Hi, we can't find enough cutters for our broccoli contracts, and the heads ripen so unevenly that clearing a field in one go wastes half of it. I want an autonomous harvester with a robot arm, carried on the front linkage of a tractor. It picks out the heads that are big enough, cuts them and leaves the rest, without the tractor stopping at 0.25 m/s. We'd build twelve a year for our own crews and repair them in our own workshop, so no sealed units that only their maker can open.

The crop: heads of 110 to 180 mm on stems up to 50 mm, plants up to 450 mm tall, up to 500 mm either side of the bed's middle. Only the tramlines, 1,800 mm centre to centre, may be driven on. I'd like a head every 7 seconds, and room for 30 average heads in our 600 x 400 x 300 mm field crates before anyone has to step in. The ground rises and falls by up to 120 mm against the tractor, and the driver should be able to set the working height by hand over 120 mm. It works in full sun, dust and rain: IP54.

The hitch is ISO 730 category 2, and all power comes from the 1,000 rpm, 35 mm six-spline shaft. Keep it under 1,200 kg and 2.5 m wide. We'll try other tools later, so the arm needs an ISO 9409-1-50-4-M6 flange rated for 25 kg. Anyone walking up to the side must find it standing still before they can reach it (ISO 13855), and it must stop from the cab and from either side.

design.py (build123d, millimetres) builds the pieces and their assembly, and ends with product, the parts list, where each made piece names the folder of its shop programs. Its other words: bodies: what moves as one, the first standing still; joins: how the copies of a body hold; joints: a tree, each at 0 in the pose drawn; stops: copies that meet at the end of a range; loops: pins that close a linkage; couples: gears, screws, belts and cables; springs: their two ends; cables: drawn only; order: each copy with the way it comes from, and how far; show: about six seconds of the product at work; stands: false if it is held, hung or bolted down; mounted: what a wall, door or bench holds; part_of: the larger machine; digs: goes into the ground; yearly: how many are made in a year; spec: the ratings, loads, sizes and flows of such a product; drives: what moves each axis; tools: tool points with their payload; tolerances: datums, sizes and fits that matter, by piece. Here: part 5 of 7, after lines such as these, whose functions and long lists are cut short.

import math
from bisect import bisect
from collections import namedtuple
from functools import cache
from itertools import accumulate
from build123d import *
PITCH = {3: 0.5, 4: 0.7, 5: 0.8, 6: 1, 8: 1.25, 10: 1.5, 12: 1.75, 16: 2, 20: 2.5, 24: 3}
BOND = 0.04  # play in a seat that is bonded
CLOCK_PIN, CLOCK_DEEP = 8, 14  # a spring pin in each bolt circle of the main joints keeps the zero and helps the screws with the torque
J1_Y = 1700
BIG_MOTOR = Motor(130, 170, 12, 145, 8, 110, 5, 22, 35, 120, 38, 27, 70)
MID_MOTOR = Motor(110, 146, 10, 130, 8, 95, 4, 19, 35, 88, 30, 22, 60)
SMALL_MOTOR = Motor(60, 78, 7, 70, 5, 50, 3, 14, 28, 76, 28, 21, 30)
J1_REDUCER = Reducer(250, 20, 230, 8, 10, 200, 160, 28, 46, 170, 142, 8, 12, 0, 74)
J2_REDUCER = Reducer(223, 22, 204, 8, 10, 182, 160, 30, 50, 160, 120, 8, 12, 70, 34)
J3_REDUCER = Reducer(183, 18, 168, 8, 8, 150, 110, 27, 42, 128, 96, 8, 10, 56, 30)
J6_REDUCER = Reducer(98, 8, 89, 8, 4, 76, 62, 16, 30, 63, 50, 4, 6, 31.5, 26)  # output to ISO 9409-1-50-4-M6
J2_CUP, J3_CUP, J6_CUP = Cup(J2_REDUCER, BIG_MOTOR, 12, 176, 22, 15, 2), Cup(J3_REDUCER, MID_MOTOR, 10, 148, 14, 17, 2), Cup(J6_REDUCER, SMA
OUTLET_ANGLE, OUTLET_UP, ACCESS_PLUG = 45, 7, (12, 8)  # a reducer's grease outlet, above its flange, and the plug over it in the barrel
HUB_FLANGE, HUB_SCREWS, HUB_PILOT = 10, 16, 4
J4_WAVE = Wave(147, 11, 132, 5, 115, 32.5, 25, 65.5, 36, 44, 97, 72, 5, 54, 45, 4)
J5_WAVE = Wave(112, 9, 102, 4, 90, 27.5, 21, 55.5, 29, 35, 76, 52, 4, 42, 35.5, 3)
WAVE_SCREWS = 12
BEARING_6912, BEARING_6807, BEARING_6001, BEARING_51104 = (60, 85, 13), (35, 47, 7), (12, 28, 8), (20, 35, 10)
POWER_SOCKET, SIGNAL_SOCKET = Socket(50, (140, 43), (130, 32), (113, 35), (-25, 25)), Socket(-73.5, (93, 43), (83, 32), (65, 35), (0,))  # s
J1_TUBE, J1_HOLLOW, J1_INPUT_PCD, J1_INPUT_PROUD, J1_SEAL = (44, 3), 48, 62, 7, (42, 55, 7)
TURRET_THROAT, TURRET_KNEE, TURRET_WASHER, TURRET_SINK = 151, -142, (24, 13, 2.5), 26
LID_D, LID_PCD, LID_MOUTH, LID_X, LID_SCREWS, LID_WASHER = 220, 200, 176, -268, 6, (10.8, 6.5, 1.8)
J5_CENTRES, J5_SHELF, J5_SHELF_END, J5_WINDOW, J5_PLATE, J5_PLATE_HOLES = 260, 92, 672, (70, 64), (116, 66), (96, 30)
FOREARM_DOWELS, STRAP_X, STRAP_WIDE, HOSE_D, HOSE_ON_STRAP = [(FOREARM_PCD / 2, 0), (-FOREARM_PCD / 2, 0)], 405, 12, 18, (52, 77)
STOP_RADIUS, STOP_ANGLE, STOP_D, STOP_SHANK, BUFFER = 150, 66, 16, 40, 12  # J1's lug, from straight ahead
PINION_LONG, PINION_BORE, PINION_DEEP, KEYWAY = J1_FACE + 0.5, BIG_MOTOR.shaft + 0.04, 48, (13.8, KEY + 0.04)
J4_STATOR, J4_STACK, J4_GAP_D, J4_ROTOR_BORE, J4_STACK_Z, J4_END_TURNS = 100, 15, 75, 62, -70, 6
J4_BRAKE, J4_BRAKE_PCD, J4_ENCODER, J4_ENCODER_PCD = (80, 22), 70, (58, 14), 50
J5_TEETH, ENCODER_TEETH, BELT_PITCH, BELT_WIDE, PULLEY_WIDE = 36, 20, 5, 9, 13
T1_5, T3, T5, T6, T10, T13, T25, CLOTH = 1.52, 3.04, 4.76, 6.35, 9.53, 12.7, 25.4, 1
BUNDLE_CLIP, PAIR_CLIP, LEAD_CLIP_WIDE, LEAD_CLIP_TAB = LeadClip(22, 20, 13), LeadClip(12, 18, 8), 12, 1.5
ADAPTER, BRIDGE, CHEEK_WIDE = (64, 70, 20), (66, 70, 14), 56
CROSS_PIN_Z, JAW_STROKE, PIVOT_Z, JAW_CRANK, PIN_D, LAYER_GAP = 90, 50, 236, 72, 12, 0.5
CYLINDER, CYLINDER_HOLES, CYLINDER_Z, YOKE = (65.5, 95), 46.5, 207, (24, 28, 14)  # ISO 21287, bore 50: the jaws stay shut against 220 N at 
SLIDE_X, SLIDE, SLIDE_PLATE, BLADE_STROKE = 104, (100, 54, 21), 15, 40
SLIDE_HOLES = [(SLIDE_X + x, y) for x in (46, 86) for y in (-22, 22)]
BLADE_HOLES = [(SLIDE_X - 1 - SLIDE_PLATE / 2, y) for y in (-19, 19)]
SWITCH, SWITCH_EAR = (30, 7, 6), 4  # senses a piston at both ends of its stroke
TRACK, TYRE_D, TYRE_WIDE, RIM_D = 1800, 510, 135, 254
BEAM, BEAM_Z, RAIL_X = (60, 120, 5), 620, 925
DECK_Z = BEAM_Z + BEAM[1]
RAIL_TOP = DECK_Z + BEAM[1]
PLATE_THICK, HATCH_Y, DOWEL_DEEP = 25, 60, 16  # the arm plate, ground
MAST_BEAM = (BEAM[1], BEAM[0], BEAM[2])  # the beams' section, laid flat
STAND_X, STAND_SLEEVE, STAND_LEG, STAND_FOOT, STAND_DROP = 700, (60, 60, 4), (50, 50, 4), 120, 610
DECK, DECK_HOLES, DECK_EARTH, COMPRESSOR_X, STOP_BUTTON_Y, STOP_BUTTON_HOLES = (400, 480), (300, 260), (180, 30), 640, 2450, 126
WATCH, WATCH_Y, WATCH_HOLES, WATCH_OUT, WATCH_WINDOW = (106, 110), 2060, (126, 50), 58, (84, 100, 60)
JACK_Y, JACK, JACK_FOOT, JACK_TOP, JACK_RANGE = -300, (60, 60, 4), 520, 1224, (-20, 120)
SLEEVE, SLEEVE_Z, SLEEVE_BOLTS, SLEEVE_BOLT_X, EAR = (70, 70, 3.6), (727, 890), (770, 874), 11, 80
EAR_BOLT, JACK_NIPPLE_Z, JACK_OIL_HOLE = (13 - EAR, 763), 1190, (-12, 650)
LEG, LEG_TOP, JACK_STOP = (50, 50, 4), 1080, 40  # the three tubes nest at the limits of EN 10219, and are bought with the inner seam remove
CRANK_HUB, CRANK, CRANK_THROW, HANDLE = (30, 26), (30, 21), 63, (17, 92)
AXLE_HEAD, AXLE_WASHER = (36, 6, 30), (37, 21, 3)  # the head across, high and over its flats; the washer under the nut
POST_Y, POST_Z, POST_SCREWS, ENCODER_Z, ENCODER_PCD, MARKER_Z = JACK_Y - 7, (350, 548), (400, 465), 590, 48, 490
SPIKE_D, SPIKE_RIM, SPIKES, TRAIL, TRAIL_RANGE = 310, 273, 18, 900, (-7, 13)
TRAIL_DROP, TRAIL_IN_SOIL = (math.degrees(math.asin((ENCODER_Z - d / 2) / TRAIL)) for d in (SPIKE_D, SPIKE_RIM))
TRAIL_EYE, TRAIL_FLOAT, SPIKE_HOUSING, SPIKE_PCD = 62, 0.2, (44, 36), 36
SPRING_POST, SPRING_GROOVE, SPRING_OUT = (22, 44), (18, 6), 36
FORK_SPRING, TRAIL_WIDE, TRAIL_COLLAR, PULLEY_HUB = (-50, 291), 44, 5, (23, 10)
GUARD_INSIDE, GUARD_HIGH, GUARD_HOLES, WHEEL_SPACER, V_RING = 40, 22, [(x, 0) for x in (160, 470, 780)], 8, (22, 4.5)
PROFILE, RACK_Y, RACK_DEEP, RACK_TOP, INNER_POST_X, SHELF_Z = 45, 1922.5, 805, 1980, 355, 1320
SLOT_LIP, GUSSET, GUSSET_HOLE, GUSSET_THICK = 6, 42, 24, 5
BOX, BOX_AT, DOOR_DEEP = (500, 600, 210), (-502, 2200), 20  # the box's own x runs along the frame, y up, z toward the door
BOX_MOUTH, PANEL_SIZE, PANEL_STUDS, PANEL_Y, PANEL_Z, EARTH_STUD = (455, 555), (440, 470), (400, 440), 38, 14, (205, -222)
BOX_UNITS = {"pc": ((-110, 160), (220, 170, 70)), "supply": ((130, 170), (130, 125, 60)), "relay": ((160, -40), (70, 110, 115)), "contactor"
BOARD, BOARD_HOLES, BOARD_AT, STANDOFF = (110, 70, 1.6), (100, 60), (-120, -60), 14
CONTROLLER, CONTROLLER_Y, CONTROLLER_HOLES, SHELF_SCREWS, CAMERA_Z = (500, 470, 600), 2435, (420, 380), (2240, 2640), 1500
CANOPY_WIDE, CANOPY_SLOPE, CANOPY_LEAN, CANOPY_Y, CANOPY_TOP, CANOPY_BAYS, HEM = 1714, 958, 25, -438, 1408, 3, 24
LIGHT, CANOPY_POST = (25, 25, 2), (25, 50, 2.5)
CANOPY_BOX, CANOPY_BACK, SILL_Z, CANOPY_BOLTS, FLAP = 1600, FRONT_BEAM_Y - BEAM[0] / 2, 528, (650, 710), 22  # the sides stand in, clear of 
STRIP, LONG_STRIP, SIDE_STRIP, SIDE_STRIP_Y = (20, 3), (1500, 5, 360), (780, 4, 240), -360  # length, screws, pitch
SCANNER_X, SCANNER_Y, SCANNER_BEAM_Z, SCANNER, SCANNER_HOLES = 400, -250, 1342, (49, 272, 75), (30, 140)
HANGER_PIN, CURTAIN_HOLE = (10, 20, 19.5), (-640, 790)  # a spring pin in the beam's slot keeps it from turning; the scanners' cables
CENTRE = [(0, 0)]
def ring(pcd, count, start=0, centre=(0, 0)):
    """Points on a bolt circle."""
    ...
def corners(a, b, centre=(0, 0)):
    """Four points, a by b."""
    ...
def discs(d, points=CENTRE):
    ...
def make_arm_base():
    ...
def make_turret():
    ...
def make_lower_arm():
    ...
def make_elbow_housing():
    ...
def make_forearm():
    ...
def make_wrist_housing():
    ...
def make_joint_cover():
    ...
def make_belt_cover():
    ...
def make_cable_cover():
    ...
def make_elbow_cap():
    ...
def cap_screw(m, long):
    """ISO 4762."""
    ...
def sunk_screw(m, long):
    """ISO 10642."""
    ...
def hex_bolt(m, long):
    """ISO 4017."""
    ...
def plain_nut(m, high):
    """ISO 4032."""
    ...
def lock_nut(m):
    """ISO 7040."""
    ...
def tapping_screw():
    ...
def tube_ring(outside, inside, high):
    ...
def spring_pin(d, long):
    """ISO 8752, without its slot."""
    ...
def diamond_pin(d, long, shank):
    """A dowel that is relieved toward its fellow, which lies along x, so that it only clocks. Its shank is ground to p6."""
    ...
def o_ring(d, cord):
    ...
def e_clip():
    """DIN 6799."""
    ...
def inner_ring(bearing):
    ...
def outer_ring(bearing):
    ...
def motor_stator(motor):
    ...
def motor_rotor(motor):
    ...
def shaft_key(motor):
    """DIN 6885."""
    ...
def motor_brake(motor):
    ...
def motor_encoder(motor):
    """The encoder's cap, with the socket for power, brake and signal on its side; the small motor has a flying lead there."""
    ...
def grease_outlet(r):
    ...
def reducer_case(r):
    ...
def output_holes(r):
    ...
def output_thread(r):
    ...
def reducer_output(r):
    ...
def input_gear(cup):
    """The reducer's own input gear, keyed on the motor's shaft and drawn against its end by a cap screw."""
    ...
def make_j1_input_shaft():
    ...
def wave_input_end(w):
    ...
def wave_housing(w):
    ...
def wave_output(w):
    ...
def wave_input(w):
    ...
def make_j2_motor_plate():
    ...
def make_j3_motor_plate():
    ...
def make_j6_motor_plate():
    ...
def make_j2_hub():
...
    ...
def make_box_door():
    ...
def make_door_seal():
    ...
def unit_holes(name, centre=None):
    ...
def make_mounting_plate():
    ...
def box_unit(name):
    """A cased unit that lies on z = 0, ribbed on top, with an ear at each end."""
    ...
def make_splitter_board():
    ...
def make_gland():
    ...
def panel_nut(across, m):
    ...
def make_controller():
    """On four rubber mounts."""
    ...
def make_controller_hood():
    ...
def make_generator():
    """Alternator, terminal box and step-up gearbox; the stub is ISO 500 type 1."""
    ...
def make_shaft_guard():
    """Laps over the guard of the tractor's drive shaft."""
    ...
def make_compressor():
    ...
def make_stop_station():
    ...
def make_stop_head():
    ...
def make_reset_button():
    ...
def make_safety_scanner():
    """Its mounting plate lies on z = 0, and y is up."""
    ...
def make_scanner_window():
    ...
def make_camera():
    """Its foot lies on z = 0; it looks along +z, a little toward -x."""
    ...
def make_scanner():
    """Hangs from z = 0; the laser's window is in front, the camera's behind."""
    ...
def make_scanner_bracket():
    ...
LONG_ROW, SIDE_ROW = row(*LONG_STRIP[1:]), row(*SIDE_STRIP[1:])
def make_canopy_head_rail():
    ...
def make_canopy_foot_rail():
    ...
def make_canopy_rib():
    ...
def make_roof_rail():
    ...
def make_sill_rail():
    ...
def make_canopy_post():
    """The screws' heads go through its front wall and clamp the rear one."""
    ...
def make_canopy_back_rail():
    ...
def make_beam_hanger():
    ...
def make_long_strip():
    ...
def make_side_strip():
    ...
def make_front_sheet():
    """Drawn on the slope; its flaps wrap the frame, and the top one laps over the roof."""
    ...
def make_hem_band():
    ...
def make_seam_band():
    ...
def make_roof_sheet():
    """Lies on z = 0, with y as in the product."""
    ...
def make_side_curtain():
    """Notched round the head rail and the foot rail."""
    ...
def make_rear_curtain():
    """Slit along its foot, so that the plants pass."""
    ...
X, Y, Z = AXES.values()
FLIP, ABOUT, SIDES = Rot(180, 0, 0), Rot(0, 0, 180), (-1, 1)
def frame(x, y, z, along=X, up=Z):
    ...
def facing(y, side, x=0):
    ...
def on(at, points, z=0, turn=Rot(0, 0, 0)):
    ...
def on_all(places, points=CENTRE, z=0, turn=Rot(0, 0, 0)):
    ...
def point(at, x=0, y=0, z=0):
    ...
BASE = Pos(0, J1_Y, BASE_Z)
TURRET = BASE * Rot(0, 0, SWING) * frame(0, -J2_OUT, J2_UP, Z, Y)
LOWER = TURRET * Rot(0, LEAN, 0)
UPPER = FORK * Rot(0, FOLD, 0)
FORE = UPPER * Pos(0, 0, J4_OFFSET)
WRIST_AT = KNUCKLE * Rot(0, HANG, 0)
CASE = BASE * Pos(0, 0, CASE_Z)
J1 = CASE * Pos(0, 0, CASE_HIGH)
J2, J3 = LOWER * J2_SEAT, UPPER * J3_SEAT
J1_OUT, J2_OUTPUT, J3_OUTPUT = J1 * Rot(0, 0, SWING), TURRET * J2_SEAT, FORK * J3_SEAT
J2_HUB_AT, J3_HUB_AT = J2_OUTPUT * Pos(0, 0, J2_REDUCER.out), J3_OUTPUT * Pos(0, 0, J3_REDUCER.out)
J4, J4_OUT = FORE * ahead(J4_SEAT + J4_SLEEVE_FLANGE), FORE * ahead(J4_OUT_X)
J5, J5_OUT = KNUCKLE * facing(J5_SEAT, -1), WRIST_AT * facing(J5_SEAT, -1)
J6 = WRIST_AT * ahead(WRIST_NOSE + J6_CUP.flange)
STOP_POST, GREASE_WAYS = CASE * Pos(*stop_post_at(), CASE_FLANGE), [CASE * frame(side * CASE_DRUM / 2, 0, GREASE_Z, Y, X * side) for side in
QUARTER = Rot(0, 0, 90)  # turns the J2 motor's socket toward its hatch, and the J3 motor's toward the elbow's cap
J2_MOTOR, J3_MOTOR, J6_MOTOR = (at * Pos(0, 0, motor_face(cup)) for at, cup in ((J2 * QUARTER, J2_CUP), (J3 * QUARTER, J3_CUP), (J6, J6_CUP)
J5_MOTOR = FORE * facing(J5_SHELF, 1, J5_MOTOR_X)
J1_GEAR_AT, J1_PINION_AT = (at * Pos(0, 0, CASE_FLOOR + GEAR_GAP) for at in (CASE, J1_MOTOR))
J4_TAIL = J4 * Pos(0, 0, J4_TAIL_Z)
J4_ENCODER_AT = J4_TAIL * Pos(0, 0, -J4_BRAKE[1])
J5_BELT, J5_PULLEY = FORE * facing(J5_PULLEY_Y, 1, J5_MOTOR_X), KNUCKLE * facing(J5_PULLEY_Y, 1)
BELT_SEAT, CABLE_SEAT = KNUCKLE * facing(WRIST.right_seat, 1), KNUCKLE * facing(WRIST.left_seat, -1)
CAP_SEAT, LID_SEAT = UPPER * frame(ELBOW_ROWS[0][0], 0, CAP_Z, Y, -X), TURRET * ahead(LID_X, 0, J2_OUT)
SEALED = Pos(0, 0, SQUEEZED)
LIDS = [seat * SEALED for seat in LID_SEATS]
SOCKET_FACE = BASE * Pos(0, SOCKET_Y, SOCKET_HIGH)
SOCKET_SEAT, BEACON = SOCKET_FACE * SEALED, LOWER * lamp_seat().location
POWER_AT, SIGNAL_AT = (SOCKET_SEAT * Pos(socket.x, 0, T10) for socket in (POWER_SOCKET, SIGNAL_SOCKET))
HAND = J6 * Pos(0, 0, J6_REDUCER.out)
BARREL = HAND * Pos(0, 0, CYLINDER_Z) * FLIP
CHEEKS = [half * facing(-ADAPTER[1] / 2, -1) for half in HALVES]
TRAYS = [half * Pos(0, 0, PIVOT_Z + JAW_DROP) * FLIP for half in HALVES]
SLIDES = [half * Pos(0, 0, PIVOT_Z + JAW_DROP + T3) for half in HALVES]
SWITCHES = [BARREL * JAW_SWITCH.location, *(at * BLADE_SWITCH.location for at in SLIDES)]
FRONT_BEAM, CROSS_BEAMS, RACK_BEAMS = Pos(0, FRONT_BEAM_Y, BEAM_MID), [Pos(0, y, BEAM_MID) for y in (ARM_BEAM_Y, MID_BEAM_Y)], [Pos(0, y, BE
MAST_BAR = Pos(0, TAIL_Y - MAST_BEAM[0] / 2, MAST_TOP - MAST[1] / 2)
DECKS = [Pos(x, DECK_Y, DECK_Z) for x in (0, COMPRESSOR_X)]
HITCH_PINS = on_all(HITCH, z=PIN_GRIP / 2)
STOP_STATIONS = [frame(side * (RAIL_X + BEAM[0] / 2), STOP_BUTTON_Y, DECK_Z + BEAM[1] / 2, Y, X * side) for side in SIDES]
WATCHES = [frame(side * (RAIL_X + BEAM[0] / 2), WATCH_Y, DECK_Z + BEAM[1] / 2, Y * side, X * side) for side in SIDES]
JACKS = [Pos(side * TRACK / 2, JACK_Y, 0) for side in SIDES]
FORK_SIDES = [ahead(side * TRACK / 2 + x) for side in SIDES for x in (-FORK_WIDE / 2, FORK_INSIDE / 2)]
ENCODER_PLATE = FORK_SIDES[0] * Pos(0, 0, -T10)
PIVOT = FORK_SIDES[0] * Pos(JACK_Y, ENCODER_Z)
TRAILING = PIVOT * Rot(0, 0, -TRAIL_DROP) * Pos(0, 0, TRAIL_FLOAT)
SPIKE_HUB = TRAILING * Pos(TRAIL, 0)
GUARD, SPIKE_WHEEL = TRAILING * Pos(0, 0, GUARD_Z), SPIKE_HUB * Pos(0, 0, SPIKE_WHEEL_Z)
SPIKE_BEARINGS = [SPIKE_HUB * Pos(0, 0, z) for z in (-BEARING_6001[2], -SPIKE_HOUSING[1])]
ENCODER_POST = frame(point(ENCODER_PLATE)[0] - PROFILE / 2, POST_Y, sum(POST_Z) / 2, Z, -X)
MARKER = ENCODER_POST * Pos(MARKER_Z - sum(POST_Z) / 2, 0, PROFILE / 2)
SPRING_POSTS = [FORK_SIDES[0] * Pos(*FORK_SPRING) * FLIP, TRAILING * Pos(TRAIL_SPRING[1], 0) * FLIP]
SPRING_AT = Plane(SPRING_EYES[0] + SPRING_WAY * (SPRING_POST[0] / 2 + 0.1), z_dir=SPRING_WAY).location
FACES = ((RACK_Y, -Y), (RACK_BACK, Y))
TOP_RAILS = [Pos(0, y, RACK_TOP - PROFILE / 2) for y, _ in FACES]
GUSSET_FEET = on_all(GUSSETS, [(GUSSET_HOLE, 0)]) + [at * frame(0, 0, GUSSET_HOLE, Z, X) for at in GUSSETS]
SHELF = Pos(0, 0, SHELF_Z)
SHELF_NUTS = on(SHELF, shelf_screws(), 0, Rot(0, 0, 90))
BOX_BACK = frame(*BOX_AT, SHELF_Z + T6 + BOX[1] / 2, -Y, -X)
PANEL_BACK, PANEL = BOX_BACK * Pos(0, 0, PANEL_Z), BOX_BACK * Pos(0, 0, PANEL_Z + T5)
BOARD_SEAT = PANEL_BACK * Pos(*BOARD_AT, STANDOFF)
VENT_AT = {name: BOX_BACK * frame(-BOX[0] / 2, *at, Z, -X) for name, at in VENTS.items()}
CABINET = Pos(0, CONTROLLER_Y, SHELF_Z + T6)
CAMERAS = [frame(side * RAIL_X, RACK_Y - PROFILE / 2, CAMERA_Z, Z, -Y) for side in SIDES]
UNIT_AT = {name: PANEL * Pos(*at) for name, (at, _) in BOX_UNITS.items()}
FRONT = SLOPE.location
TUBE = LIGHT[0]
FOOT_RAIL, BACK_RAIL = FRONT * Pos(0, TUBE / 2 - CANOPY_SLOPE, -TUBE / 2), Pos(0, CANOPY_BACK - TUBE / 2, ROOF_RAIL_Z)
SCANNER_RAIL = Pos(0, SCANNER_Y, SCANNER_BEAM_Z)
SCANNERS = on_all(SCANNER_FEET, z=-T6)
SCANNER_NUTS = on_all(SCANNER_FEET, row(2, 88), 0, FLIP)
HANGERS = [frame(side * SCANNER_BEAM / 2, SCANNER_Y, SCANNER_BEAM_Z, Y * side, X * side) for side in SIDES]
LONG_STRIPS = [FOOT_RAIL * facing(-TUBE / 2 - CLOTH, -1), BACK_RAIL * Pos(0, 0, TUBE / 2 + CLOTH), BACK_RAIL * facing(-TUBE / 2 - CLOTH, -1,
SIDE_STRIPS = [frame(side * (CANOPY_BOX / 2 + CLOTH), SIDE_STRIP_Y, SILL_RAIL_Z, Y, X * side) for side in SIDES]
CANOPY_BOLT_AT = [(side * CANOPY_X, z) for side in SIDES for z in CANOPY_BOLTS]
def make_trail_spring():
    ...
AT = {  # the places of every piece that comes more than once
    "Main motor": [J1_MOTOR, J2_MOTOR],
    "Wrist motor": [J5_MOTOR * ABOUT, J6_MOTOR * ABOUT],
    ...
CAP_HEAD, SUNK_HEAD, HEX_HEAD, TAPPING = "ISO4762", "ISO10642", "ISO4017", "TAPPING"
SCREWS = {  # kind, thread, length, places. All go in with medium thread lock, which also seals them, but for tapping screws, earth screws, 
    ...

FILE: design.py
    "Cheek screw": (SUNK_HEAD, 5, 12, on_all(CHEEKS, CHEEK_SCREWS, T5)),
    "Cylinder screw": (CAP_HEAD, 8, 25, on(HAND, corners(CYLINDER_HOLES, CYLINDER_HOLES), CYLINDER_Z + BRIDGE[2])),
    "Slide screw": (CAP_HEAD, 4, 10, on_all(TRAYS, SLIDE_HOLES)),
    "Blade screw": (CAP_HEAD, 4, 10, on_all(AT["Blade"], BLADE_HOLES, T1_5)),
    "Switch screw": (CAP_HEAD, 3, 8, on_all(SWITCHES, z=SWITCH[2] / 2)),
    "Sleeve bolt": (HEX_HEAD, 10, 20, on_all([jack * facing(-JACK[1] / 2 - 20, -1) for jack in JACKS], [(SLEEVE_BOLT_X, z) for z in SLEEVE_BOLTS])),
    "Ear bolt": (HEX_HEAD, 8, 25, [Pos(side * (TRACK / 2 - EAR_BOLT[0]), RAIL_START - T6, EAR_BOLT[1]) * facing(0, -1) for side in SIDES]),
    "Nut screw": (SUNK_HEAD, 5, 10, [jack * frame(side * LEG[0] / 2, 0, NUT_SCREW_Z, Y, X * side) for jack in JACKS for side in SIDES]),
    "Washer screw": (CAP_HEAD, 8, 16, on_all(AT["Stop washer"], turn=FLIP)),
    "Post screw": (CAP_HEAD, 8, 50, on(ENCODER_POST, [(z - sum(POST_Z) / 2, 0) for z in POST_SCREWS], PROFILE / 2 - PROFILE_SINK - 2)),
    "Pivot screw": (SUNK_HEAD, 4, 35, on(PIVOT, ring(ENCODER_PCD, 3, 90), PIVOT_LONG + TRAIL_COLLAR)),
    "Spring anchor": (CAP_HEAD, 10, 55, on_all(SPRING_POSTS, z=SPRING_POST[1])),
    "Housing screw": (HEX_HEAD, 4, 25, on(SPIKE_HUB, ring(SPIKE_PCD, 3), T13 + T3)),
    "Guard screw": (CAP_HEAD, 4, 30, on(GUARD, GUARD_HOLES, T1_5)),
    "Foot screw": (CAP_HEAD, 12, 30, [Pos(x, y, (RAIL_TOP if abs(x) == RAIL_X else DECK_Z) - BEAM[2]) * FLIP for y, _ in FACES for x in POST_XS]),
    "Shelf rail screw": (CAP_HEAD, 12, 55, [frame(x, y, SHELF_RAIL_Z, X, out) * Pos(0, 0, PROFILE / 2 - PROFILE_SINK - 2) for y, out in FACES for x in POST_XS]),
    "Top rail screw": (CAP_HEAD, 12, 55, on_all(TOP_RAILS, [(x, 0) for x in POST_XS], PROFILE / 2 - PROFILE_SINK - 2)),
    "Gusset screw": (CAP_HEAD, 8, 16, on_all(GUSSET_FEET, z=GUSSET_THICK)),
    "Shelf screw": (CAP_HEAD, 8, 16, on_all(SHELF_NUTS, z=T6)),
    "Box screw": (CAP_HEAD, 8, 20, on_all(AT["Bonded seal"], z=1)),
    "Lug screw": (CAP_HEAD, 8, 16, on(BOX_BACK, BOX_LUGS)),
    "Unit screw": (CAP_HEAD, 4, 8, on(PANEL, [p for name in BOX_UNITS for p in unit_holes(name)], 2)),
    "Board screw": (CAP_HEAD, 3, 8, on(BOARD_SEAT, corners(*BOARD_HOLES), BOARD[2])),
    "Door screw": (CAP_HEAD, 6, 12, on(BOX_BACK, DOOR_SCREWS, BOX[2])),
    "Earth screw": (CAP_HEAD, 6, 8, on_all(DECKS, [DECK_EARTH], T6)),
    "Mount screw": (CAP_HEAD, 10, 20, on_all(DECKS, corners(*DECK_HOLES), 0, FLIP) + on(CABINET, corners(*CONTROLLER_HOLES), -T6, FLIP)),
    "Station screw": (CAP_HEAD, 5, 12, on_all(STOP_STATIONS, row(2, STOP_BUTTON_HOLES), 4) + on_all(WATCHES, corners(*WATCH_HOLES), 4)),
    "Camera screw": (CAP_HEAD, 8, 16, on_all(CAMERAS, z=5)),
    "Canopy bolt": (CAP_HEAD, 8, 20, on(facing(CANOPY_BACK - CANOPY_POST[2], -1), CANOPY_BOLT_AT)),
    "Hanger screw": (CAP_HEAD, 12, 30, on_all(HANGERS, z=T5)),
    "Scanner screw": (CAP_HEAD, 5, 12, on_all(SCANNERS, corners(*SCANNER_HOLES), T6)),
    "Bracket screw": (CAP_HEAD, 8, 16, on_all(SCANNER_NUTS, z=T6)),
    "Strip screw": (TAPPING, 4.2, 13, on_all(LONG_STRIPS, LONG_ROW, STRIP[1]) + on_all(SIDE_STRIPS, SIDE_ROW, STRIP[1])),
}
AT |= {name: places for name, (*_, places) in SCREWS.items()}


def screw(name):
    kind, m, long, _ = SCREWS[name]
    return tapping_screw() if kind == TAPPING else {CAP_HEAD: cap_screw, SUNK_HEAD: sunk_screw, HEX_HEAD: hex_bolt}[kind](m, long)


if __name__ == "__main__":
    assembly = Compound(children=[
        BASE * make_arm_base(),  # Arm base-1
        SOCKET_FACE * make_socket_gasket(),  # Socket gasket-1
        SOCKET_SEAT * make_socket_plate(),  # Socket plate-1
        POWER_AT * connector(POWER_SOCKET),  # Arm socket-1
        SIGNAL_AT * connector(SIGNAL_SOCKET),  # Signal socket-1
        CASE * make_gear_case(),  # Gear case-1
        CASE * make_j1_cable_tube(),  # J1 cable tube-1
        STOP_POST * make_stop_post(),  # Stop post-1
        STOP_POST * Pos(0, 0, STOP_HIGH - BUFFER) * tube_ring(STOP_D + 8, STOP_D - 0.5, BUFFER),  # Stop buffer-1
        CASE * Pos(*stop_post_at()) * FLIP * lock_nut(20),  # Post nut-1
        *[at * make_grease_nipple() for at in AT["Grease nipple"]],  # Grease nipple
        *[at * screw_plug(6, 6) for at in AT["Grease plug"]],  # Grease plug
        *[at * screw_plug(*ACCESS_PLUG) for at in AT["Access plug"]],  # Access plug
        J1_OUT * Pos(0, 0, J1_REDUCER.out - J1_SEAL[2]) * make_tube_seal(),  # Tube seal-1
        *[at * o_ring(J2_REDUCER.spigot, J2_CUP.cord) for at in AT["Main spigot ring"]],  # Main spigot ring
        *[at * o_ring(BIG_MOTOR.pilot, J2_CUP.cord) for at in AT["Pilot ring"]],  # Pilot ring
        J3_MOTOR * Pos(0, 0, 0.8) * o_ring(MID_MOTOR.pilot, J3_CUP.cord),  # Elbow pilot ring-1
        J6 * Pos(0, 0, -0.6) * o_ring(J6_REDUCER.spigot, J6_CUP.cord),  # Wrist spigot ring-1
        J6_MOTOR * Pos(0, 0, 0.6) * o_ring(SMALL_MOTOR.pilot, J6_CUP.cord),  # Wrist pilot ring-1
        *[at * spring_pin(CLOCK_PIN, 24) for at in AT["Clocking pin"]],  # Clocking pin
        *[at * spring_pin(CLOCK_PIN, 40) for at in AT["Long clocking pin"]],  # Long clocking pin
        *[at * tube_ring(*TURRET_WASHER) for at in AT["Turret washer"]],  # Turret washer
        *[at * motor_stator(BIG_MOTOR) for at in AT["Main motor"]],  # Main motor stator
        *[at * motor_rotor(BIG_MOTOR) for at in AT["Main motor"]],  # Main motor rotor
        *[at * motor_brake(BIG_MOTOR) for at in AT["Main motor"]],  # Main motor brake
        *[at * motor_encoder(BIG_MOTOR) for at in AT["Main motor"]],  # Main motor encoder
        J3_MOTOR * motor_stator(MID_MOTOR),  # Elbow motor stator-1
        J3_MOTOR * motor_rotor(MID_MOTOR),  # Elbow motor rotor-1
        J3_MOTOR * motor_brake(MID_MOTOR),  # Elbow motor brake-1
        J3_MOTOR * motor_encoder(MID_MOTOR),  # Elbow motor encoder-1
        *[at * motor_stator(SMALL_MOTOR) for at in AT["Wrist motor"]],  # Wrist motor stator
        *[at * motor_rotor(SMALL_MOTOR) for at in AT["Wrist motor"]],  # Wrist motor rotor
        *[at * motor_brake(SMALL_MOTOR) for at in AT["Wrist motor"]],  # Wrist motor brake
        *[at * motor_encoder(SMALL_MOTOR) for at in AT["Wrist motor"]],  # Wrist motor encoder
        J1_PINION_AT * make_j1_pinion(),  # J1 pinion-1
        J1_PINION_AT * Pos(0, 0, PINION_LONG) * make_pinion_washer(),  # Pinion washer-1
        J1_GEAR_AT * make_j1_gear(),  # J1 gear-1
        J1 * reducer_case(J1_REDUCER),  # J1 reducer case-1
        J1_OUT * reducer_output(J1_REDUCER),  # J1 reducer output-1
        J1 * make_j1_input_shaft(),  # J1 reducer input-1
        TURRET * make_turret(),  # Turret-1
        *[at * make_lid_gasket() for at in AT["Lid gasket"]],  # Lid gasket
        LIDS[0] * make_service_lid(),  # Service lid-1
        LIDS[1] * make_hatch_lid(),  # Hatch lid-1
        *[at * tube_ring(*LID_WASHER) for at in AT["Lid lock washer"]],  # Lid lock washer
        *[at * make_j1_clip_bracket() for at in AT["J1 clip bracket"]],  # J1 clip bracket
        FORE * make_j4_clip_bracket(),  # J4 clip bracket-1
        *[at * lead_clip(BUNDLE_CLIP) for at in AT["J1 cable clip"]],  # J1 cable clip
        *[at * lead_clip(PAIR_CLIP) for at in AT["J4 cable clip"]],  # J4 cable clip
        LOWER * make_lower_arm(),  # Lower arm-1
        UPPER * make_elbow_housing(),  # Elbow housing-1
        FORE * make_forearm(),  # Forearm-1
        WRIST_AT * make_wrist_housing(),  # Wrist housing-1
        J2 * make_j2_motor_plate(),  # J2 motor plate-1
        J2 * reducer_case(J2_REDUCER),  # J2 reducer case-1
        J2_OUTPUT * reducer_output(J2_REDUCER),  # J2 reducer output-1
        J2 * QUARTER * input_gear(J2_CUP),  # J2 reducer input-1
        J3 * make_j3_motor_plate(),  # J3 motor plate-1
        J3 * reducer_case(J3_REDUCER),  # J3 reducer case-1
        J3_OUTPUT * reducer_output(J3_REDUCER),  # J3 reducer output-1
        J3 * QUARTER * input_gear(J3_CUP),  # J3 reducer input-1
        J6 * make_j6_motor_plate(),  # J6 motor plate-1
        J6 * reducer_case(J6_REDUCER),  # J6 reducer case-1
        J6 * reducer_output(J6_REDUCER),  # J6 reducer output-1
        J6 * ABOUT * input_gear(J6_CUP),  # J6 reducer input-1
        J2_HUB_AT * make_j2_hub(),  # J2 hub-1
        J3_HUB_AT * make_j3_hub(),  # J3 hub-1
        *[at * make_trunnion() for at in AT["Trunnion"]],  # Trunnion
        *[at * make_trunnion_liner() for at in AT["Trunnion liner"]],  # Trunnion liner
        *[at * inner_ring(BEARING_6912) for at in AT["Trunnion inner ring"]],  # Trunnion inner ring
        *[at * outer_ring(BEARING_6912) for at in AT["Trunnion outer ring"]],  # Trunnion outer ring
        *[at * make_joint_gasket() for at in AT["Joint gasket"]],  # Joint gasket
        *[at * make_joint_cover() for at in AT["Joint cover"]],  # Joint cover
        BEACON * make_beacon_base(),  # Beacon base-1
        BEACON * make_beacon_lens(),  # Beacon lens-1
        CAP_SEAT * make_cap_gasket(),  # Cap gasket-1
        CAP_SEAT * SEALED * make_elbow_cap(),  # Elbow cap-1
        J4 * wave_housing(J4_WAVE),  # J4 reducer case-1
        J4 * wave_output(J4_WAVE),  # J4 reducer output-1
        J4 * wave_input(J4_WAVE),  # J4 reducer input-1
        J5 * wave_housing(J5_WAVE),  # J5 reducer case-1
        J5_OUT * wave_output(J5_WAVE),  # J5 reducer output-1
        J5 * wave_input(J5_WAVE),  # J5 reducer input-1
        J4 * make_j4_sleeve(),  # J4 sleeve-1
        J4 * make_j4_shaft(),  # J4 shaft-1
        J4 * make_j4_stator(),  # J4 stator-1
        J4 * Pos(0, 0, J4_STACK_Z) * tube_ring(J4_GAP_D - 1, J4_ROTOR_BORE, J4_STACK),  # J4 rotor-1
        J4_TAIL * inner_ring(BEARING_6807),  # J4 inner ring-1
        J4_TAIL * outer_ring(BEARING_6807),  # J4 outer ring-1
        J4_TAIL * make_j4_brake(),  # J4 brake-1
        J4_TAIL * make_j4_brake_disc(),  # J4 brake disc-1
        J4_ENCODER_AT * shaft_unit(J4_ENCODER, J4_ENCODER_PCD, 2, 3),  # J4 encoder-1
        J4_ENCODER_AT * Pos(0, 0, -J4_ENCODER[1]) * tube_ring(42, BEARING_6807[0] + BOND, 12),  # J4 encoder ring-1
        J4_OUT * make_forearm_flange(),  # Forearm flange-1
        J4_OUT * make_j4_liner(),  # J4 liner-1
        *[at * tube_ring(6, 0, 20) for at in AT["Dowel"]],  # Dowel
        *[at * tube_ring(12, 0, 30) for at in AT["Base dowel"]],  # Base dowel
        *[at * diamond_pin(6, 20, 10) for at in AT["Diamond pin"]],  # Diamond pin
        *[at * diamond_pin(12, 30, DOWEL_DEEP) for at in AT["Base diamond pin"]],  # Base diamond pin
        *[at * make_hatch_plug() for at in AT["Hatch plug"]],  # Hatch plug
        *[at * make_wrist_plug() for at in AT["Wrist plug"]],  # Wrist plug
        *[at * make_hose_holder() for at in AT["Hose holder"]],  # Hose holder
        FORE * Pos(STRAP_X, 0, 0) * make_hose_strap(),  # Hose strap-1
        J5_MOTOR * make_j5_motor_plate(),  # J5 motor plate-1
        J5_BELT * ABOUT * pulley(J5_TEETH, discs(SMALL_MOTOR.shaft + BOND) + shaft_key(SMALL_MOTOR)),  # J5 motor pulley-1
        J5_PULLEY * make_j5_driven_pulley(),  # J5 driven pulley-1
        J5_BELT * belt(J5_TEETH, J5_CENTRES),  # J5 belt-1
        BELT_SEAT * make_belt_gasket(),  # Belt gasket-1
        BELT_SEAT * SEALED * make_belt_cover(),  # Belt cover-1
        CABLE_SEAT * make_cable_gasket(),  # Cable gasket-1
        CABLE_SEAT * SEALED * make_cable_cover(),  # Cable cover-1
        HAND * make_tool_adapter(),  # Tool adapter-1
        HAND * Pos(-ADAPTER[0] / 2, 0, 0) * make_valve_block(),  # Valve block-1
        *[at * make_hand_cheek() for at in AT["Hand cheek"]],  # Hand cheek
        HAND * Pos(0, 0, CYLINDER_Z) * make_cylinder_bridge(),  # Cylinder bridge-1
        BARREL * make_jaw_cylinder(),  # Jaw cylinder-1
        BARREL * make_jaw_cylinder_rod(),  # Jaw cylinder rod-1
        HAND * Pos(0, 0, CROSS_PIN_Z) * make_rod_yoke(),  # Rod yoke-1

        *[at * make_hand_pin() for at in AT["Hand pin"]],  # Hand pin
        *[at * e_clip() for at in AT["Pin clip"]],  # Pin clip
        *[at * make_push_rod() for at in AT["Push rod"]],  # Push rod
        *[at * make_jaw_arm() for at in AT["Jaw arm"]],  # Jaw arm
        *[at * make_jaw_tray() for at in AT["Jaw tray"]],  # Jaw tray
        *[at * make_pad_plate() for at in AT["Pad plate"]],  # Pad plate
        *[at * make_jaw_pad() for at in AT["Jaw pad"]],  # Jaw pad
        *[at * make_blade_cylinder() for at in AT["Blade cylinder"]],  # Blade cylinder
        *[at * make_blade_slide() for at in AT["Blade slide"]],  # Blade slide
        *[at * make_cylinder_switch() for at in AT["Cylinder switch"]],  # Cylinder switch
        *[at * make_blade() for at in AT["Blade"]],  # Blade
        SLIDES[1] * Pos(0, 0, SLIDE[2]) * make_blade_shim(),  # Blade shim-1
        *[at * make_side_rail() for at in AT["Side rail"]],  # Side rail
        FRONT_BEAM * make_front_beam(),  # Front beam-1
        *[at * make_cross_beam() for at in AT["Cross beam"]],  # Cross beam
        *[at * make_rack_beam() for at in AT["Rack beam"]],  # Rack beam
        *[at * tube_plug(BEAM) for at in AT["Beam plug"]],  # Beam plug
        Pos(0, J1_Y, DECK_Z) * make_arm_plate(),  # Arm plate-1
        *[at * make_deck() for at in AT["Deck"]],  # Deck
        *[at * make_front_spine() for at in AT["Front spine"]],  # Front spine
        *[at * make_rear_spine() for at in AT["Rear spine"]],  # Rear spine
        *[at * make_crate_bearer() for at in AT["Crate bearer"]],  # Crate bearer
        *[at * make_crate() for at in AT["Crate"]],  # Crate
        *[at * make_stand_sleeve() for at in AT["Stand sleeve"]],  # Stand sleeve
        *[at * make_stand_leg() for at in AT["Stand leg"]],  # Stand leg
        *[at * make_stand_foot() for at in AT["Stand foot"]],  # Stand foot
        *[at * make_stand_pin() for at in AT["Stand pin"]],  # Stand pin
        *[at * spring_pin(*STAND_STOP) for at in AT["Stand stop"]],  # Stand stop
        *[at * tube_plug(STAND_LEG, STAND_PLUG) for at in AT["Stand plug"]],  # Stand plug
        *[at * make_mast_post() for at in AT["Mast post"]],  # Mast post
        MAST_BAR * make_mast_bar(),  # Mast bar-1
        *[at * tube_plug(MAST_BEAM) for at in AT["Mast plug"]],  # Mast plug
        *[at * make_mast_strut() for at in AT["Mast strut"]],  # Mast strut
        *[at * make_lower_lug() for at in AT["Lower lug"]],  # Lower lug
        *[at * make_top_lug() for at in AT["Top lug"]],  # Top lug
        *[at * make_lower_pin() for at in AT["Lower pin"]],  # Lower pin
        HITCH_PINS[2] * make_top_pin(),  # Top pin-1
        *[at * make_keeper_pin() for at in AT["Keeper pin"]],  # Keeper pin
        *[at * make_jack_plate() for at in AT["Jack plate"]],  # Jack plate
        *[at * make_jack_sleeve() for at in AT["Jack sleeve"]],  # Jack sleeve
        *[at * make_jack_tube() for at in AT["Jack tube"]],  # Jack tube
        *[at * make_jack_stop() for at in AT["Jack stop"]],  # Jack stop
        *[at * make_jack_cap() for at in AT["Jack cap"]],  # Jack cap
        *[at * make_jack_leg() for at in AT["Jack leg"]],  # Jack leg
        *[at * make_jack_nut() for at in AT["Jack nut"]],  # Jack nut
        *[at * make_jack_screw() for at in AT["Jack screw"]],  # Jack screw
        *[at * tube_ring(24, 8.4, 2) for at in AT["Stop washer"]],  # Stop washer
        *[at * tube_ring(BEARING_51104[1], BEARING_51104[0], 4.98) for at in AT["Thrust shaft washer"]],  # Thrust shaft washer
        *[at * tube_ring(BEARING_51104[1], BEARING_51104[0] + 1, 4.98) for at in AT["Thrust housing washer"]],  # Thrust housing washer
        *[at * make_crank_hub() for at in AT["Crank hub"]],  # Crank hub
        *[at * make_crank_arm() for at in AT["Crank arm"]],  # Crank arm
        *[at * make_crank_handle() for at in AT["Crank handle"]],  # Crank handle
        *[at * spring_pin(6, CRANK_HUB[0]) for at in AT["Crank pin"]],  # Crank pin
        *[at * make_fork_beam() for at in AT["Fork beam"]],  # Fork beam
        *[at * make_fork_side() for at in AT["Fork side"]],  # Fork side
        FORK_SIDES[0] * make_encoder_fork_side(),  # Encoder fork side-1
        *[at * make_axle() for at in AT["Axle"]],  # Axle
        *[at * make_axle_spacer() for at in AT["Axle spacer"]],  # Axle spacer
        *[at * tube_ring(*AXLE_WASHER) for at in AT["Axle washer"]],  # Axle washer
        *[at * lock_nut(20) for at in AT["Axle nut"]],  # Axle nut
        *[at * make_tyre() for at in AT["Tyre"]],  # Tyre
        *[at * make_rim() for at in AT["Rim"]],  # Rim
        ENCODER_PLATE * make_encoder_plate(),  # Encoder plate-1
        ENCODER_POST * make_encoder_post(),  # Encoder post-1
        Pos(*point(ENCODER_POST)[:2], POST_Z[0]) * make_post_cap(),  # Post cap-1
        MARKER * Rot(0, 0, 90) * make_marker_lamp(),  # Marker lamp-1
        MARKER * slot_nut(6),  # Marker nut-1
        PIVOT * Pos(0, 0, -T10) * make_ground_encoder(),  # Ground encoder-1
        PIVOT * Pos(0, 0, -T10 - 29.9) * tube_ring(10, 0, 60),  # Ground encoder shaft-1
        PIVOT * make_trail_pivot(),  # Trail pivot-1
        TRAILING * make_trailing_arm(),  # Trailing arm-1
        SPRING_AT * make_trail_spring(),  # Trail spring-1
        *[at * make_spring_post() for at in AT["Spring post"]],  # Spring post
        *[at * make_buffer_pad() for at in AT["Buffer pad"]],  # Buffer pad
        *[at * make_trail_stop() for at in AT["Trail stop"]],  # Trail stop
        SPIKE_HUB * make_spike_housing(),  # Spike housing-1
        SPIKE_HUB * Pos(0, 0, T13) * make_clamp_ring(),  # Clamp ring-1
        *[at * inner_ring(BEARING_6001) for at in AT["Spike inner ring"]],  # Spike inner ring
        *[at * outer_ring(BEARING_6001) for at in AT["Spike outer ring"]],  # Spike outer ring
        SPIKE_HUB * make_spike_shaft(),  # Spike shaft-1
        SPIKE_BEARINGS[1] * Pos(0, 0, BEARING_6001[2]) * make_bearing_spacer(),  # Bearing spacer-1
        SPIKE_HUB * make_pulley_spacer(),  # Pulley spacer-1
        SPIKE_HUB * Pos(0, 0, SPIKE_PULLEY_Z) * pulley(ENCODER_TEETH, discs(12)),  # Spike pulley-1
        TRAILING * Pos(0, 0, SPIKE_PULLEY_Z) * make_encoder_pulley(),  # Encoder pulley-1
        TRAILING * Pos(0, 0, SPIKE_PULLEY_Z) * belt(ENCODER_TEETH, TRAIL),  # Encoder belt-1
        GUARD * make_belt_guard(),  # Belt guard-1
        *[at * tube_ring(8, 4.3, GUARD_HIGH) for at in AT["Guard spacer"]],  # Guard spacer
        SPIKE_WHEEL * Pos(0, 0, -WHEEL_SPACER) * make_wheel_spacer(),  # Wheel spacer-1
        GUARD * Pos(TRAIL, 0, T1_5) * make_v_ring(),  # V-ring-1
        SPIKE_WHEEL * Rot(0, 0, TRAIL_DROP + 180 / SPIKES) * make_spiked_wheel(),  # Spiked wheel-1
        SPIKE_WHEEL * Pos(0, 0, T5) * make_depth_band(),  # Depth band-1
        SPIKE_WHEEL * Pos(0, 0, T5) * lock_nut(10),  # Spike nut-1
        *[at * make_outer_post() for at in AT["Outer post"]],  # Outer post
        *[at * make_inner_post() for at in AT["Inner post"]],  # Inner post
        *[at * make_top_rail() for at in AT["Top rail"]],  # Top rail
        *[at * make_post_cap() for at in AT["Rail cap"]],  # Rail cap
        *[at * make_depth_rail() for at in AT["Depth rail"]],  # Depth rail
        *[at * make_gusset() for at in AT["Gusset"]],  # Gusset
        *[at * slot_nut(8) for at in AT["Slot nut"]],  # Slot nut
        SHELF * make_shelf(),  # Shelf-1
        BOX_BACK * make_box_body(),  # Box body-1
        VENT_AT["fan"] * box_vent(15),  # Box fan-1
        VENT_AT["filter"] * box_vent(6),  # Box filter-1
        BOX_BACK * make_box_door(),  # Box door-1
        BOX_BACK * make_door_seal(),  # Door seal-1
        PANEL_BACK * make_mounting_plate(),  # Mounting plate-1
        *[at * lock_nut(6) for at in AT["Panel nut"]],  # Panel nut
        BOX_BACK * Pos(*EARTH_STUD, EARTH_Z) * plain_nut(6, 5.2),  # Earth nut-1
        *[at * tube_ring(14, 8.7, 1) for at in AT["Bonded seal"]],  # Bonded seal
        SHELF * Pos(*CABLE_SLOT_AT) * make_shelf_grommet(),  # Shelf grommet-1
        DECKS[0] * Pos(0, 0, T6) * make_shaft_guard(),  # Shaft guard-1
        UNIT_AT["pc"] * box_unit("pc"),  # Vision PC-1
        UNIT_AT["supply"] * box_unit("supply"),  # Power supply-1
        UNIT_AT["relay"] * box_unit("relay"),  # Safety relay-1
        UNIT_AT["contactor"] * box_unit("contactor"),  # Contactor-1
        *[at * tube_ring(4.2, 3, STANDOFF) for at in AT["Standoff"]],  # Standoff
        BOARD_SEAT * make_splitter_board(),  # Splitter board-1
        *[at * make_gland() for at in AT["Gland"]],  # Gland
        *[at * panel_nut(24, 20) for at in AT["Gland nut"]],  # Gland nut
        *[at * lock_nut(8) for at in AT["Lock nut"]],  # Lock nut
        *[at * plain_nut(10, 8.4) for at in AT["Sleeve nut"]],  # Sleeve nut
        CABINET * make_controller(),  # Controller-1
        CABINET * make_controller_hood(),  # Controller hood-1
        DECKS[0] * Pos(0, 0, T6) * make_generator(),  # Generator-1
        DECKS[1] * Pos(0, 0, T6) * make_compressor(),  # Compressor-1
        *[at * make_stop_station() for at in AT["Stop station"]],  # Stop station
        *[at * make_stop_head() for at in AT["Stop head"]],  # Stop head
        *[at * make_reset_button() for at in AT["Reset button"]],  # Reset button
        *[at * make_safety_scanner() for at in AT["Safety scanner"]],  # Safety scanner
        *[at * make_scanner_window() for at in AT["Scanner window"]],  # Scanner window
        *[at * make_camera() for at in AT["Camera"]],  # Camera
        FRONT * Pos(0, -TUBE / 2, -TUBE / 2) * make_canopy_head_rail(),  # Canopy head rail-1
        FOOT_RAIL * make_canopy_foot_rail(),  # Canopy foot rail-1
        *[at * make_canopy_rib() for at in AT["Canopy rib"]],  # Canopy rib
        *[at * make_roof_rail() for at in AT["Roof rail"]],  # Roof rail
        *[at * make_sill_rail() for at in AT["Sill rail"]],  # Sill rail
        *[at * make_canopy_post() for at in AT["Canopy post"]],  # Canopy post
        BACK_RAIL * make_canopy_back_rail(),  # Canopy back rail-1
        *[at * make_beam_hanger() for at in AT["Beam hanger"]],  # Beam hanger
        *[at * spring_pin(*HANGER_PIN[:2]) for at in AT["Hanger pin"]],  # Hanger pin
        SCANNER_RAIL * make_scanner_beam(),  # Scanner beam-1
        *[at * make_scanner_bracket() for at in AT["Scanner bracket"]],  # Scanner bracket
        *[at * make_scanner() for at in AT["Scanner"]],  # Scanner
        FRONT * make_front_sheet(),  # Front sheet-1
        *[at * make_hem_band() for at in AT["Hem band"]],  # Hem band
        *[at * make_seam_band() for at in AT["Seam band"]],  # Seam band
        Pos(0, 0, CANOPY_TOP) * make_roof_sheet(),  # Roof sheet-1
        *[at * make_side_curtain() for at in AT["Side curtain"]],  # Side curtain
        facing(CANOPY_BACK - TUBE, -1) * make_rear_curtain(),  # Rear curtain-1
        *[at * make_long_strip() for at in AT["Long strip"]],  # Long strip
        *[at * make_side_strip() for at in AT["Side strip"]],  # Side strip
        *[at * screw("Base bolt") for at in AT["Base bolt"]],  # Base bolt
        *[at * screw("Socket plate screw") for at in AT["Socket plate screw"]],  # Socket plate screw
        *[at * screw("Socket screw") for at in AT["Socket screw"]],  # Socket screw
        *[at * screw("Gear case screw") for at in AT["Gear case screw"]],  # Gear case screw
        *[at * screw("Motor screw") for at in AT["Motor screw"]],  # Motor screw
        *[at * screw("Pinion screw") for at in AT["Pinion screw"]],  # Pinion screw
        *[at * screw("J2 input screw") for at in AT["J2 input screw"]],  # J2 input screw
        *[at * screw("J3 input screw") for at in AT["J3 input screw"]],  # J3 input screw
        *[at * screw("J6 input screw") for at in AT["J6 input screw"]],  # J6 input screw
        *[at * screw("J1 gear screw") for at in AT["J1 gear screw"]],  # J1 gear screw
        *[at * screw("J1 case screw") for at in AT["J1 case screw"]],  # J1 case screw
        *[at * screw("Turret screw") for at in AT["Turret screw"]],  # Turret screw
        *[at * screw("Stop screw") for at in AT["Stop screw"]],  # Stop screw
        *[at * screw("Lid screw") for at in AT["Lid screw"]],  # Lid screw
        *[at * screw("Clip bracket screw") for at in AT["Clip bracket screw"]],  # Clip bracket screw
        *[at * screw("Clip screw, thread lock") for at in AT["Clip screw, thread lock"]],  # Clip screw, thread lock
        *[at * screw("J2 case screw") for at in AT["J2 case screw"]],  # J2 case screw
        *[at * screw("J2 output screw") for at in AT["J2 output screw"]],  # J2 output screw
        *[at * screw("J3 case screw") for at in AT["J3 case screw"]],  # J3 case screw
        *[at * screw("J3 output screw") for at in AT["J3 output screw"]],  # J3 output screw
        *[at * screw("Hub screw") for at in AT["Hub screw"]],  # Hub screw
        *[at * screw("Trunnion screw") for at in AT["Trunnion screw"]],  # Trunnion screw
        *[at * screw("Joint cover screw") for at in AT["Joint cover screw"]],  # Joint cover screw
        *[at * screw("Cap screw") for at in AT["Cap screw"]],  # Cap screw
        *[at * screw("J4 case screw") for at in AT["J4 case screw"]],  # J4 case screw
        *[at * screw("J4 shaft screw") for at in AT["J4 shaft screw"]],  # J4 shaft screw
        *[at * screw("J4 brake screw") for at in AT["J4 brake screw"]],  # J4 brake screw
        *[at * screw("J4 encoder screw") for at in AT["J4 encoder screw"]],  # J4 encoder screw
        *[at * screw("J4 output screw") for at in AT["J4 output screw"]],  # J4 output screw
        *[at * screw("Forearm screw") for at in AT["Forearm screw"]],  # Forearm screw
        *[at * screw("J5 motor screw") for at in AT["J5 motor screw"]],  # J5 motor screw
        *[at * screw("J5 plate screw") for at in AT["J5 plate screw"]],  # J5 plate screw
        *[at * screw("J5 case screw") for at in AT["J5 case screw"]],  # J5 case screw
        *[at * screw("J5 output screw") for at in AT["J5 output screw"]],  # J5 output screw
        *[at * screw("J5 pulley screw") for at in AT["J5 pulley screw"]],  # J5 pulley screw
        *[at * screw("Wrist plug screw") for at in AT["Wrist plug screw"]],  # Wrist plug screw
        *[at * screw("Holder screw") for at in AT["Holder screw"]],  # Holder screw
        *[at * screw("Belt cover screw") for at in AT["Belt cover screw"]],  # Belt cover screw
        *[at * screw("Cable cover screw") for at in AT["Cable cover screw"]],  # Cable cover screw
        *[at * screw("J6 motor screw") for at in AT["J6 motor screw"]],  # J6 motor screw
        *[at * screw("J6 case screw") for at in AT["J6 case screw"]],  # J6 case screw
        *[at * screw("Adapter screw") for at in AT["Adapter screw"]],  # Adapter screw
        *[at * screw("Valve screw") for at in AT["Valve screw"]],  # Valve screw
        *[at * screw("Cheek screw") for at in AT["Cheek screw"]],  # Cheek screw
        *[at * screw("Cylinder screw") for at in AT["Cylinder screw"]],  # Cylinder screw
        *[at * screw("Slide screw") for at in AT["Slide screw"]],  # Slide screw
        *[at * screw("Blade screw") for at in AT["Blade screw"]],  # Blade screw
        *[at * screw("Switch screw") for at in AT["Switch screw"]],  # Switch screw
        *[at * screw("Sleeve bolt") for at in AT["Sleeve bolt"]],  # Sleeve bolt
        *[at * screw("Ear bolt") for at in AT["Ear bolt"]],  # Ear bolt
        *[at * screw("Nut screw") for at in AT["Nut screw"]],  # Nut screw
        *[at * screw("Washer screw") for at in AT["Washer screw"]],  # Washer screw
        *[at * screw("Post screw") for at in AT["Post screw"]],  # Post screw
        *[at * screw("Pivot screw") for at in AT["Pivot screw"]],  # Pivot screw
        *[at * screw("Spring anchor") for at in AT["Spring anchor"]],  # Spring anchor
        *[at * screw("Housing screw") for at in AT["Housing screw"]],  # Housing screw
        *[at * screw("Guard screw") for at in AT["Guard screw"]],  # Guard screw
        *[at * screw("Foot screw") for at in AT["Foot screw"]],  # Foot screw
        *[at * screw("Shelf rail screw") for at in AT["Shelf rail screw"]],  # Shelf rail screw
        *[at * screw("Top rail screw") for at in AT["Top rail screw"]],  # Top rail screw
        *[at * screw("Gusset screw") for at in AT["Gusset screw"]],  # Gusset screw
        *[at * screw("Shelf screw") for at in AT["Shelf screw"]],  # Shelf screw
        *[at * screw("Box screw") for at in AT["Box screw"]],  # Box screw
        *[at * screw("Lug screw") for at in AT["Lug screw"]],  # Lug screw
        *[at * screw("Unit screw") for at in AT["Unit screw"]],  # Unit screw
        *[at * screw("Board screw") for at in AT["Board screw"]],  # Board screw
        *[at * screw("Door screw") for at in AT["Door screw"]],  # Door screw
        *[at * screw("Earth screw") for at in AT["Earth screw"]],  # Earth screw
        *[at * screw("Mount screw") for at in AT["Mount screw"]],  # Mount screw
        *[at * screw("Station screw") for at in AT["Station screw"]],  # Station screw
        *[at * screw("Camera screw") for at in AT["Camera screw"]],  # Camera screw
        *[at * screw("Canopy bolt") for at in AT["Canopy bolt"]],  # Canopy bolt
        *[at * screw("Hanger screw") for at in AT["Hanger screw"]],  # Hanger screw
        *[at * screw("Scanner screw") for at in AT["Scanner screw"]],  # Scanner screw
        *[at * screw("Bracket screw") for at in AT["Bracket screw"]],  # Bracket screw
        *[at * screw("Strip screw") for at in AT["Strip screw"]],  # Strip screw
    ])


# ---------------------------------------------------------------- pieces

YELLOW, FRAME_YELLOW, WHITE, BLACK, PALE, CANVAS = "#f2dc12 paint", "#e2c823 paint", "#eef0f4 paint", "#1c1c1e paint", "#c9cec6 paint", "#2a292e fabric"
STEEL, ALLOY, CAST_ALLOY, STAINLESS, ZINC = "mild steel S235", "aluminium 6061-T6", "aluminium A356", "stainless steel 304", "zinc steel"


def made(material, finish, *names, **more):
    return {name: {"folder": name.lower().replace(" ", "_"), "material": material, "finish": finish, **more} for name in names}


def bought(unit, parts):
    """The parts of one unit as sold: {name: (grams, material, finish, threads ...)}."""
    return {name: {"bought": unit, "grams": grams, "material": material, "finish": finish, **({"threads": sum(threads, [])} if threads else {})} for name, (grams, material, finish, *threads) in parts.items()}


def thread(d, points, start, end, male=False, pitch=None):
    return [{"male": male, "d": d, "pitch": pitch or PITCH[d], "from": [x, y, start], "to": [x, y, end]} for x, y in points]


def side_thread(d, plane, deep):
    return [{**thread(d, CENTRE, 0, 0)[0], "from": point(plane.location), "to": point(plane.location, z=-deep)}]


def servo(name, rating, brake, grams):
    finishes = (BLACK, "steel", BLACK, "#b3201a plastic")
    return bought(f"AC servo motor {rating}, with shaft seal, 24 V spring brake {brake} N m and multi-turn absolute encoder", {f"{name} {part}": (g, "steel", finish) for part, g, finish in zip(("stator", "rotor", "brake", "encoder"), grams, finishes)})


def cycloidal(joint, r, rating, grams, *input_threads):
    ports = r is not J6_REDUCER
    outlet = side_thread(6, grease_outlet(r), 16)
    inlet = thread(6, CENTRE, r.out - HUB_PILOT - 2, r.out - 14) if ports and r.pilot else []
    return bought(f"cycloidal reducer {rating}, with angular-contact output bearings and lip seal, {'with grease ports' if ports else 'greased for life'}", {
        f"{joint} reducer case": (grams[0], "steel", YELLOW, *[outlet] * ports),
        f"{joint} reducer output": (grams[1], "steel", "steel", thread(r.out_m, output_holes(r), r.out, r.out - output_thread(r)), inlet),
        f"{joint} reducer input": (grams[2], "steel", "steel", *input_threads)})


def strain_wave(joint, w, rating, grams):
    return bought(f"hollow strain wave reducer {rating}, sealed, with crossed roller output bearing", {
        f"{joint} reducer case": (grams[0], "steel", "steel"),
        f"{joint} reducer output": (grams[1], "steel", "steel", thread(w.out_m, ring(w.out_pcd, WAVE_SCREWS), w.out, w.out - 1.5 * w.out_m)),
        f"{joint} reducer input": (grams[2], "steel", "steel", thread(w.in_m, ring(w.in_pcd, 6), wave_input_end(w), wave_input_end(w) + 4.5))})


RATIO = {"J1": 41, "J2": 129, "J3": 105, "J4": 50, "J5": 80, "J6": 41}  # of the reducers
J1_INPUT_END = -J1_REDUCER.back - J1_INPUT_PROUD
PIECES = {
    **made("cast iron", YELLOW, "Arm base"),
    **made(CAST_ALLOY, YELLOW, "Turret", "Lower arm", "Elbow housing", "Forearm", "Wrist housing", "Joint cover", "Belt cover", "Cable cover", "Elbow cap"),
    **made(ALLOY, YELLOW, "Gear case", "Forearm flange", "J6 motor plate"),
    **made(ALLOY, "aluminium", "J2 motor plate", "J3 motor plate", "J4 sleeve", "J5 motor plate", "Tool adapter", "Cylinder bridge", "Spike housing", "Scanner bracket", "Shelf", "Mounting plate", "Long strip", "Side strip"),
    **made("aluminium 5052-H32", YELLOW, "Service lid", "Socket plate"),
    **made("steel C45", "steel", "J2 hub", "J3 hub", "Trunnion", "J4 shaft", "Jack screw"),
    **made("alloy steel 42CrMo4", ZINC, "Stop post"),
    **made("steel C45", ZINC, "Axle"),
    **made("alloy steel 42CrMo4", ZINC, "Lower pin", "Top pin", "Spike shaft"),
    **made("case-hardening steel 16MnCr5", "steel", "J1 pinion", "J1 gear"),
    **made(ALLOY, "aluminium", "J1 cable tube", "J4 liner"),
    **made("acetal (POM)", "white plastic", "Trunnion liner"),
    **made("foam", "#3a3a3c rubber", "Jaw pad"),
    **made("rubber NBR", "black rubber", "Joint gasket", "Belt gasket", "Cable gasket", "Cap gasket", "Lid gasket", "Socket gasket"),
    **made(STAINLESS, "stainless steel", "Hand cheek", "Push rod", "Jaw arm", "Jaw tray", "Pad plate", "Rod yoke", "Blade shim", "Clamp ring", "Bearing spacer", "Pulley spacer", "Wheel spacer", "Belt guard"),
    **made("stainless steel 420", "stainless steel", "Blade"),
    **made("structural steel S355", FRAME_YELLOW, "Side rail", "Front beam", "Cross beam", "Rack beam", "Mast post", "Mast bar", "Mast strut", "Jack plate", "Jack sleeve", "Jack tube", "Jack leg", "Fork beam",
           "Front spine", "Rear spine", "Crate bearer", "Stand sleeve", "Stand leg"),
    **made(STEEL, FRAME_YELLOW, "Arm plate", "Deck", "Lower lug", "Top lug", "Stand foot", "Jack cap", "Jack stop", "Crank hub", "Crank arm", "Crank handle", "Fork side", "Encoder fork side", "Encoder plate", "Buffer pad"),
    **made(STEEL, ZINC, "Axle spacer", "Trailing arm", "Spiked wheel", "Depth band", "Spring post"),
    **made(STEEL, "steel", "Pinion washer"),
    **made("phosphor bronze", "bronze", "Jack nut", "Trail pivot", "Hand pin"),
    **made("spring steel", BLACK, "Trail spring"),
    **made("aluminium 6063-T6", WHITE, "Outer post", "Inner post", "Top rail", "Depth rail", "Encoder post"),
    **made("aluminium 6063-T6", BLACK, "Scanner beam"),
    **made(STEEL, BLACK, "Canopy head rail", "Canopy foot rail", "Canopy rib", "Roof rail", "Sill rail", "Canopy post", "Canopy back rail", "Beam hanger"),
    **made("fabric", CANVAS, "Front sheet", "Hem band", "Seam band", "Roof sheet", "Side curtain", "Rear curtain"),
    **made("FR4", "green", "Splitter board"),
    **made("aluminium 5052-H32", YELLOW, "Hatch lid"),
    **made(STEEL, ZINC, "J1 clip bracket", "J4 clip bracket"),
    **servo("Main motor", "2.5 kW 200 V, 12 N m rated, 36 N m peak, 4500 rpm", 20, (6500, 2200, 1900, 400)),
    **servo("Elbow motor", "1.2 kW 200 V, 5.5 N m rated, 16 N m peak, 5000 rpm", 8.5, (3000, 1000, 900, 250)),
    **servo("Wrist motor", "0.4 kW 200 V, 1.27 N m rated, 3.8 N m peak, 6500 rpm", 1.3, (950, 250, 400, 100)),
    **cycloidal("J1", J1_REDUCER, "hollow, 41:1, 980 N m", (9500, 8500, 1500), thread(5, ring(J1_INPUT_PCD, 6), J1_INPUT_END, J1_INPUT_END + 10)),
    **cycloidal("J2", J2_REDUCER, "129:1, 1225 N m", (7300, 6200, 400)),
    **cycloidal("J3", J3_REDUCER, "105:1, 490 N m", (4700, 3900, 300)),
    **cycloidal("J6", J6_REDUCER, "41:1, 41 N m", (850, 580, 70)),
    **strain_wave("J4", J4_WAVE, "size 32, 50:1, 76 N m, 580 N m tilting", (3060, 900, 400)),  # at rest the forearm and the rated load tilt it with 300 N m; the controller limits the wrist's acceleration to 0.8 g with that load
    **strain_wave("J5", J5_WAVE, "size 25, 80:1, 63 N m", (1450, 430, 190)),
    **bought("frameless servo motor 100 x 15, 200 V, 2.4 N m rated, 7 N m peak", {"J4 stator": (460, "steel", "copper"), "J4 rotor": (150, "steel", "steel")}),
    **bought("hollow spring brake 24 V 11 W, 4 N m", {"J4 brake": (520, "steel", BLACK, thread(3, ring(J4_ENCODER_PCD, 2, 90), -J4_BRAKE[1], 8 - J4_BRAKE[1])), "J4 brake disc": (90, "steel", "steel")}),
    **bought("hollow multi-turn absolute encoder 5 V, bore 35", {"J4 encoder": (60, "aluminium", BLACK), "J4 encoder ring": (35, "steel", "steel")}),
    **bought("ball bearing 6912-2RS C3, 60 x 85 x 13", {"Trunnion inner ring": (70, "steel", "steel"), "Trunnion outer ring": (125, "steel", "steel")}),
    **bought("ball bearing 6807-2RS C3, 35 x 47 x 7", {"J4 inner ring": (11, "steel", "steel"), "J4 outer ring": (18, "steel", "steel")}),
    **bought("ball bearing 6001-2RS, 12 x 28 x 8", {"Spike inner ring": (8, "steel", "steel"), "Spike outer ring": (14, "steel", "steel")}),
    **bought("axial ball bearing 20 x 35 x 10, greased", {"Thrust shaft washer": (20, "steel", "steel"), "Thrust housing washer": (18, "steel", "steel")}),
    **bought("timing pulley HTD 5M, 36 teeth, bore 14 with keyway", {"J5 motor pulley": (80, "aluminium", "aluminium")}),
    **bought("timing pulley HTD 5M, 36 teeth, flange mounting", {"J5 driven pulley": (70, "aluminium", "aluminium")}),
    **bought("timing belt HTD 700-5M-9", {"J5 belt": (25, "rubber", "black rubber")}),
    **bought("timing pulley HTD 5M, 20 teeth, bore 12", {"Spike pulley": (22, "aluminium", "aluminium")}),
    **bought("timing pulley HTD 5M, 20 teeth, with hub, bore 10", {"Encoder pulley": (32, "aluminium", "aluminium")}),
    **bought("timing belt HTD 1900-5M-9", {"Encoder belt": (65, "rubber", "black rubber")}),
    **bought("heavy-duty connector 24B with hood, keyed, IP65, 690 V: 6 contacts of 70 A, 3 of 40 A, 20 of 16 A, 12 of 10 A and earth", {"Arm socket": (900, "aluminium", "#8f9496 paint")}),
    **bought("heavy-duty connector 10B with hood, keyed, IP65, 250 V: 42 contacts of 10 A and earth", {"Signal socket": (480, "aluminium", "#8f9496 paint")}),
    **bought("keyed push-pull plug and cable socket, 15 across, 400 V, 12 contacts of 7 A, in a screw clip", {"Wrist plug": (45, "PA6", "black plastic")}),
    **bought("radial shaft seal DIN 3760 A 42 x 55 x 7, nitrile", {"Tube seal": (12, "rubber NBR", "black rubber")}),
    **{name: {"bought": f"ORING {d}x{cup.cord}", "material": "rubber NBR", "finish": "black rubber"} for name, d, cup in (
        ("Main spigot ring", J2_REDUCER.spigot, J2_CUP), ("Pilot ring", BIG_MOTOR.pilot, J2_CUP), ("Elbow pilot ring", MID_MOTOR.pilot, J3_CUP), ("Wrist spigot ring", J6_REDUCER.spigot, J6_CUP), ("Wrist pilot ring", SMALL_MOTOR.pilot, J6_CUP))},
    **bought("slotted spring pin ISO 8752 8 x 24", {"Clocking pin": (6, "steel", "blackened steel")}),
    **bought("slotted spring pin ISO 8752 8 x 40", {"Long clocking pin": (10, "steel", "blackened steel")}),
    **bought("diamond locating pin 6 x 20, hardened, press-fit shank", {"Diamond pin": (4, "steel", "steel")}),
    **bought("diamond locating pin 12 x 30, hardened, press-fit shank", {"Base diamond pin": (22, "steel", "steel")}),
    **bought("polyurethane buffer sleeve 16 x 24 x 12", {"Stop buffer": (4, "rubber", "black rubber")}),
    **bought("grease nipple M6, DIN 71412 A", {"Grease nipple": (3, "steel", ZINC, thread(6, CENTRE, 0, -6, True))}),
    **bought("taper screw plug M6", {"Grease plug": (1, "steel", ZINC, thread(6, CENTRE, 0, -6, True))}),

    **bought("taper screw plug M12", {"Access plug": (5, "steel", YELLOW, thread(12, CENTRE, 0, -ACCESS_PLUG[1], True))}),
    **bought("yellow EPDM blanking grommet with retaining bead, for holes of 83 to 85 in walls of 6 to 8", {"Hatch plug": (45, "rubber EPDM", "#f2dc12 rubber")}),
    **bought("sliding hose holder for 18 mm, screw foot M6", {"Hose holder": (8, "PA6", "black plastic")}),
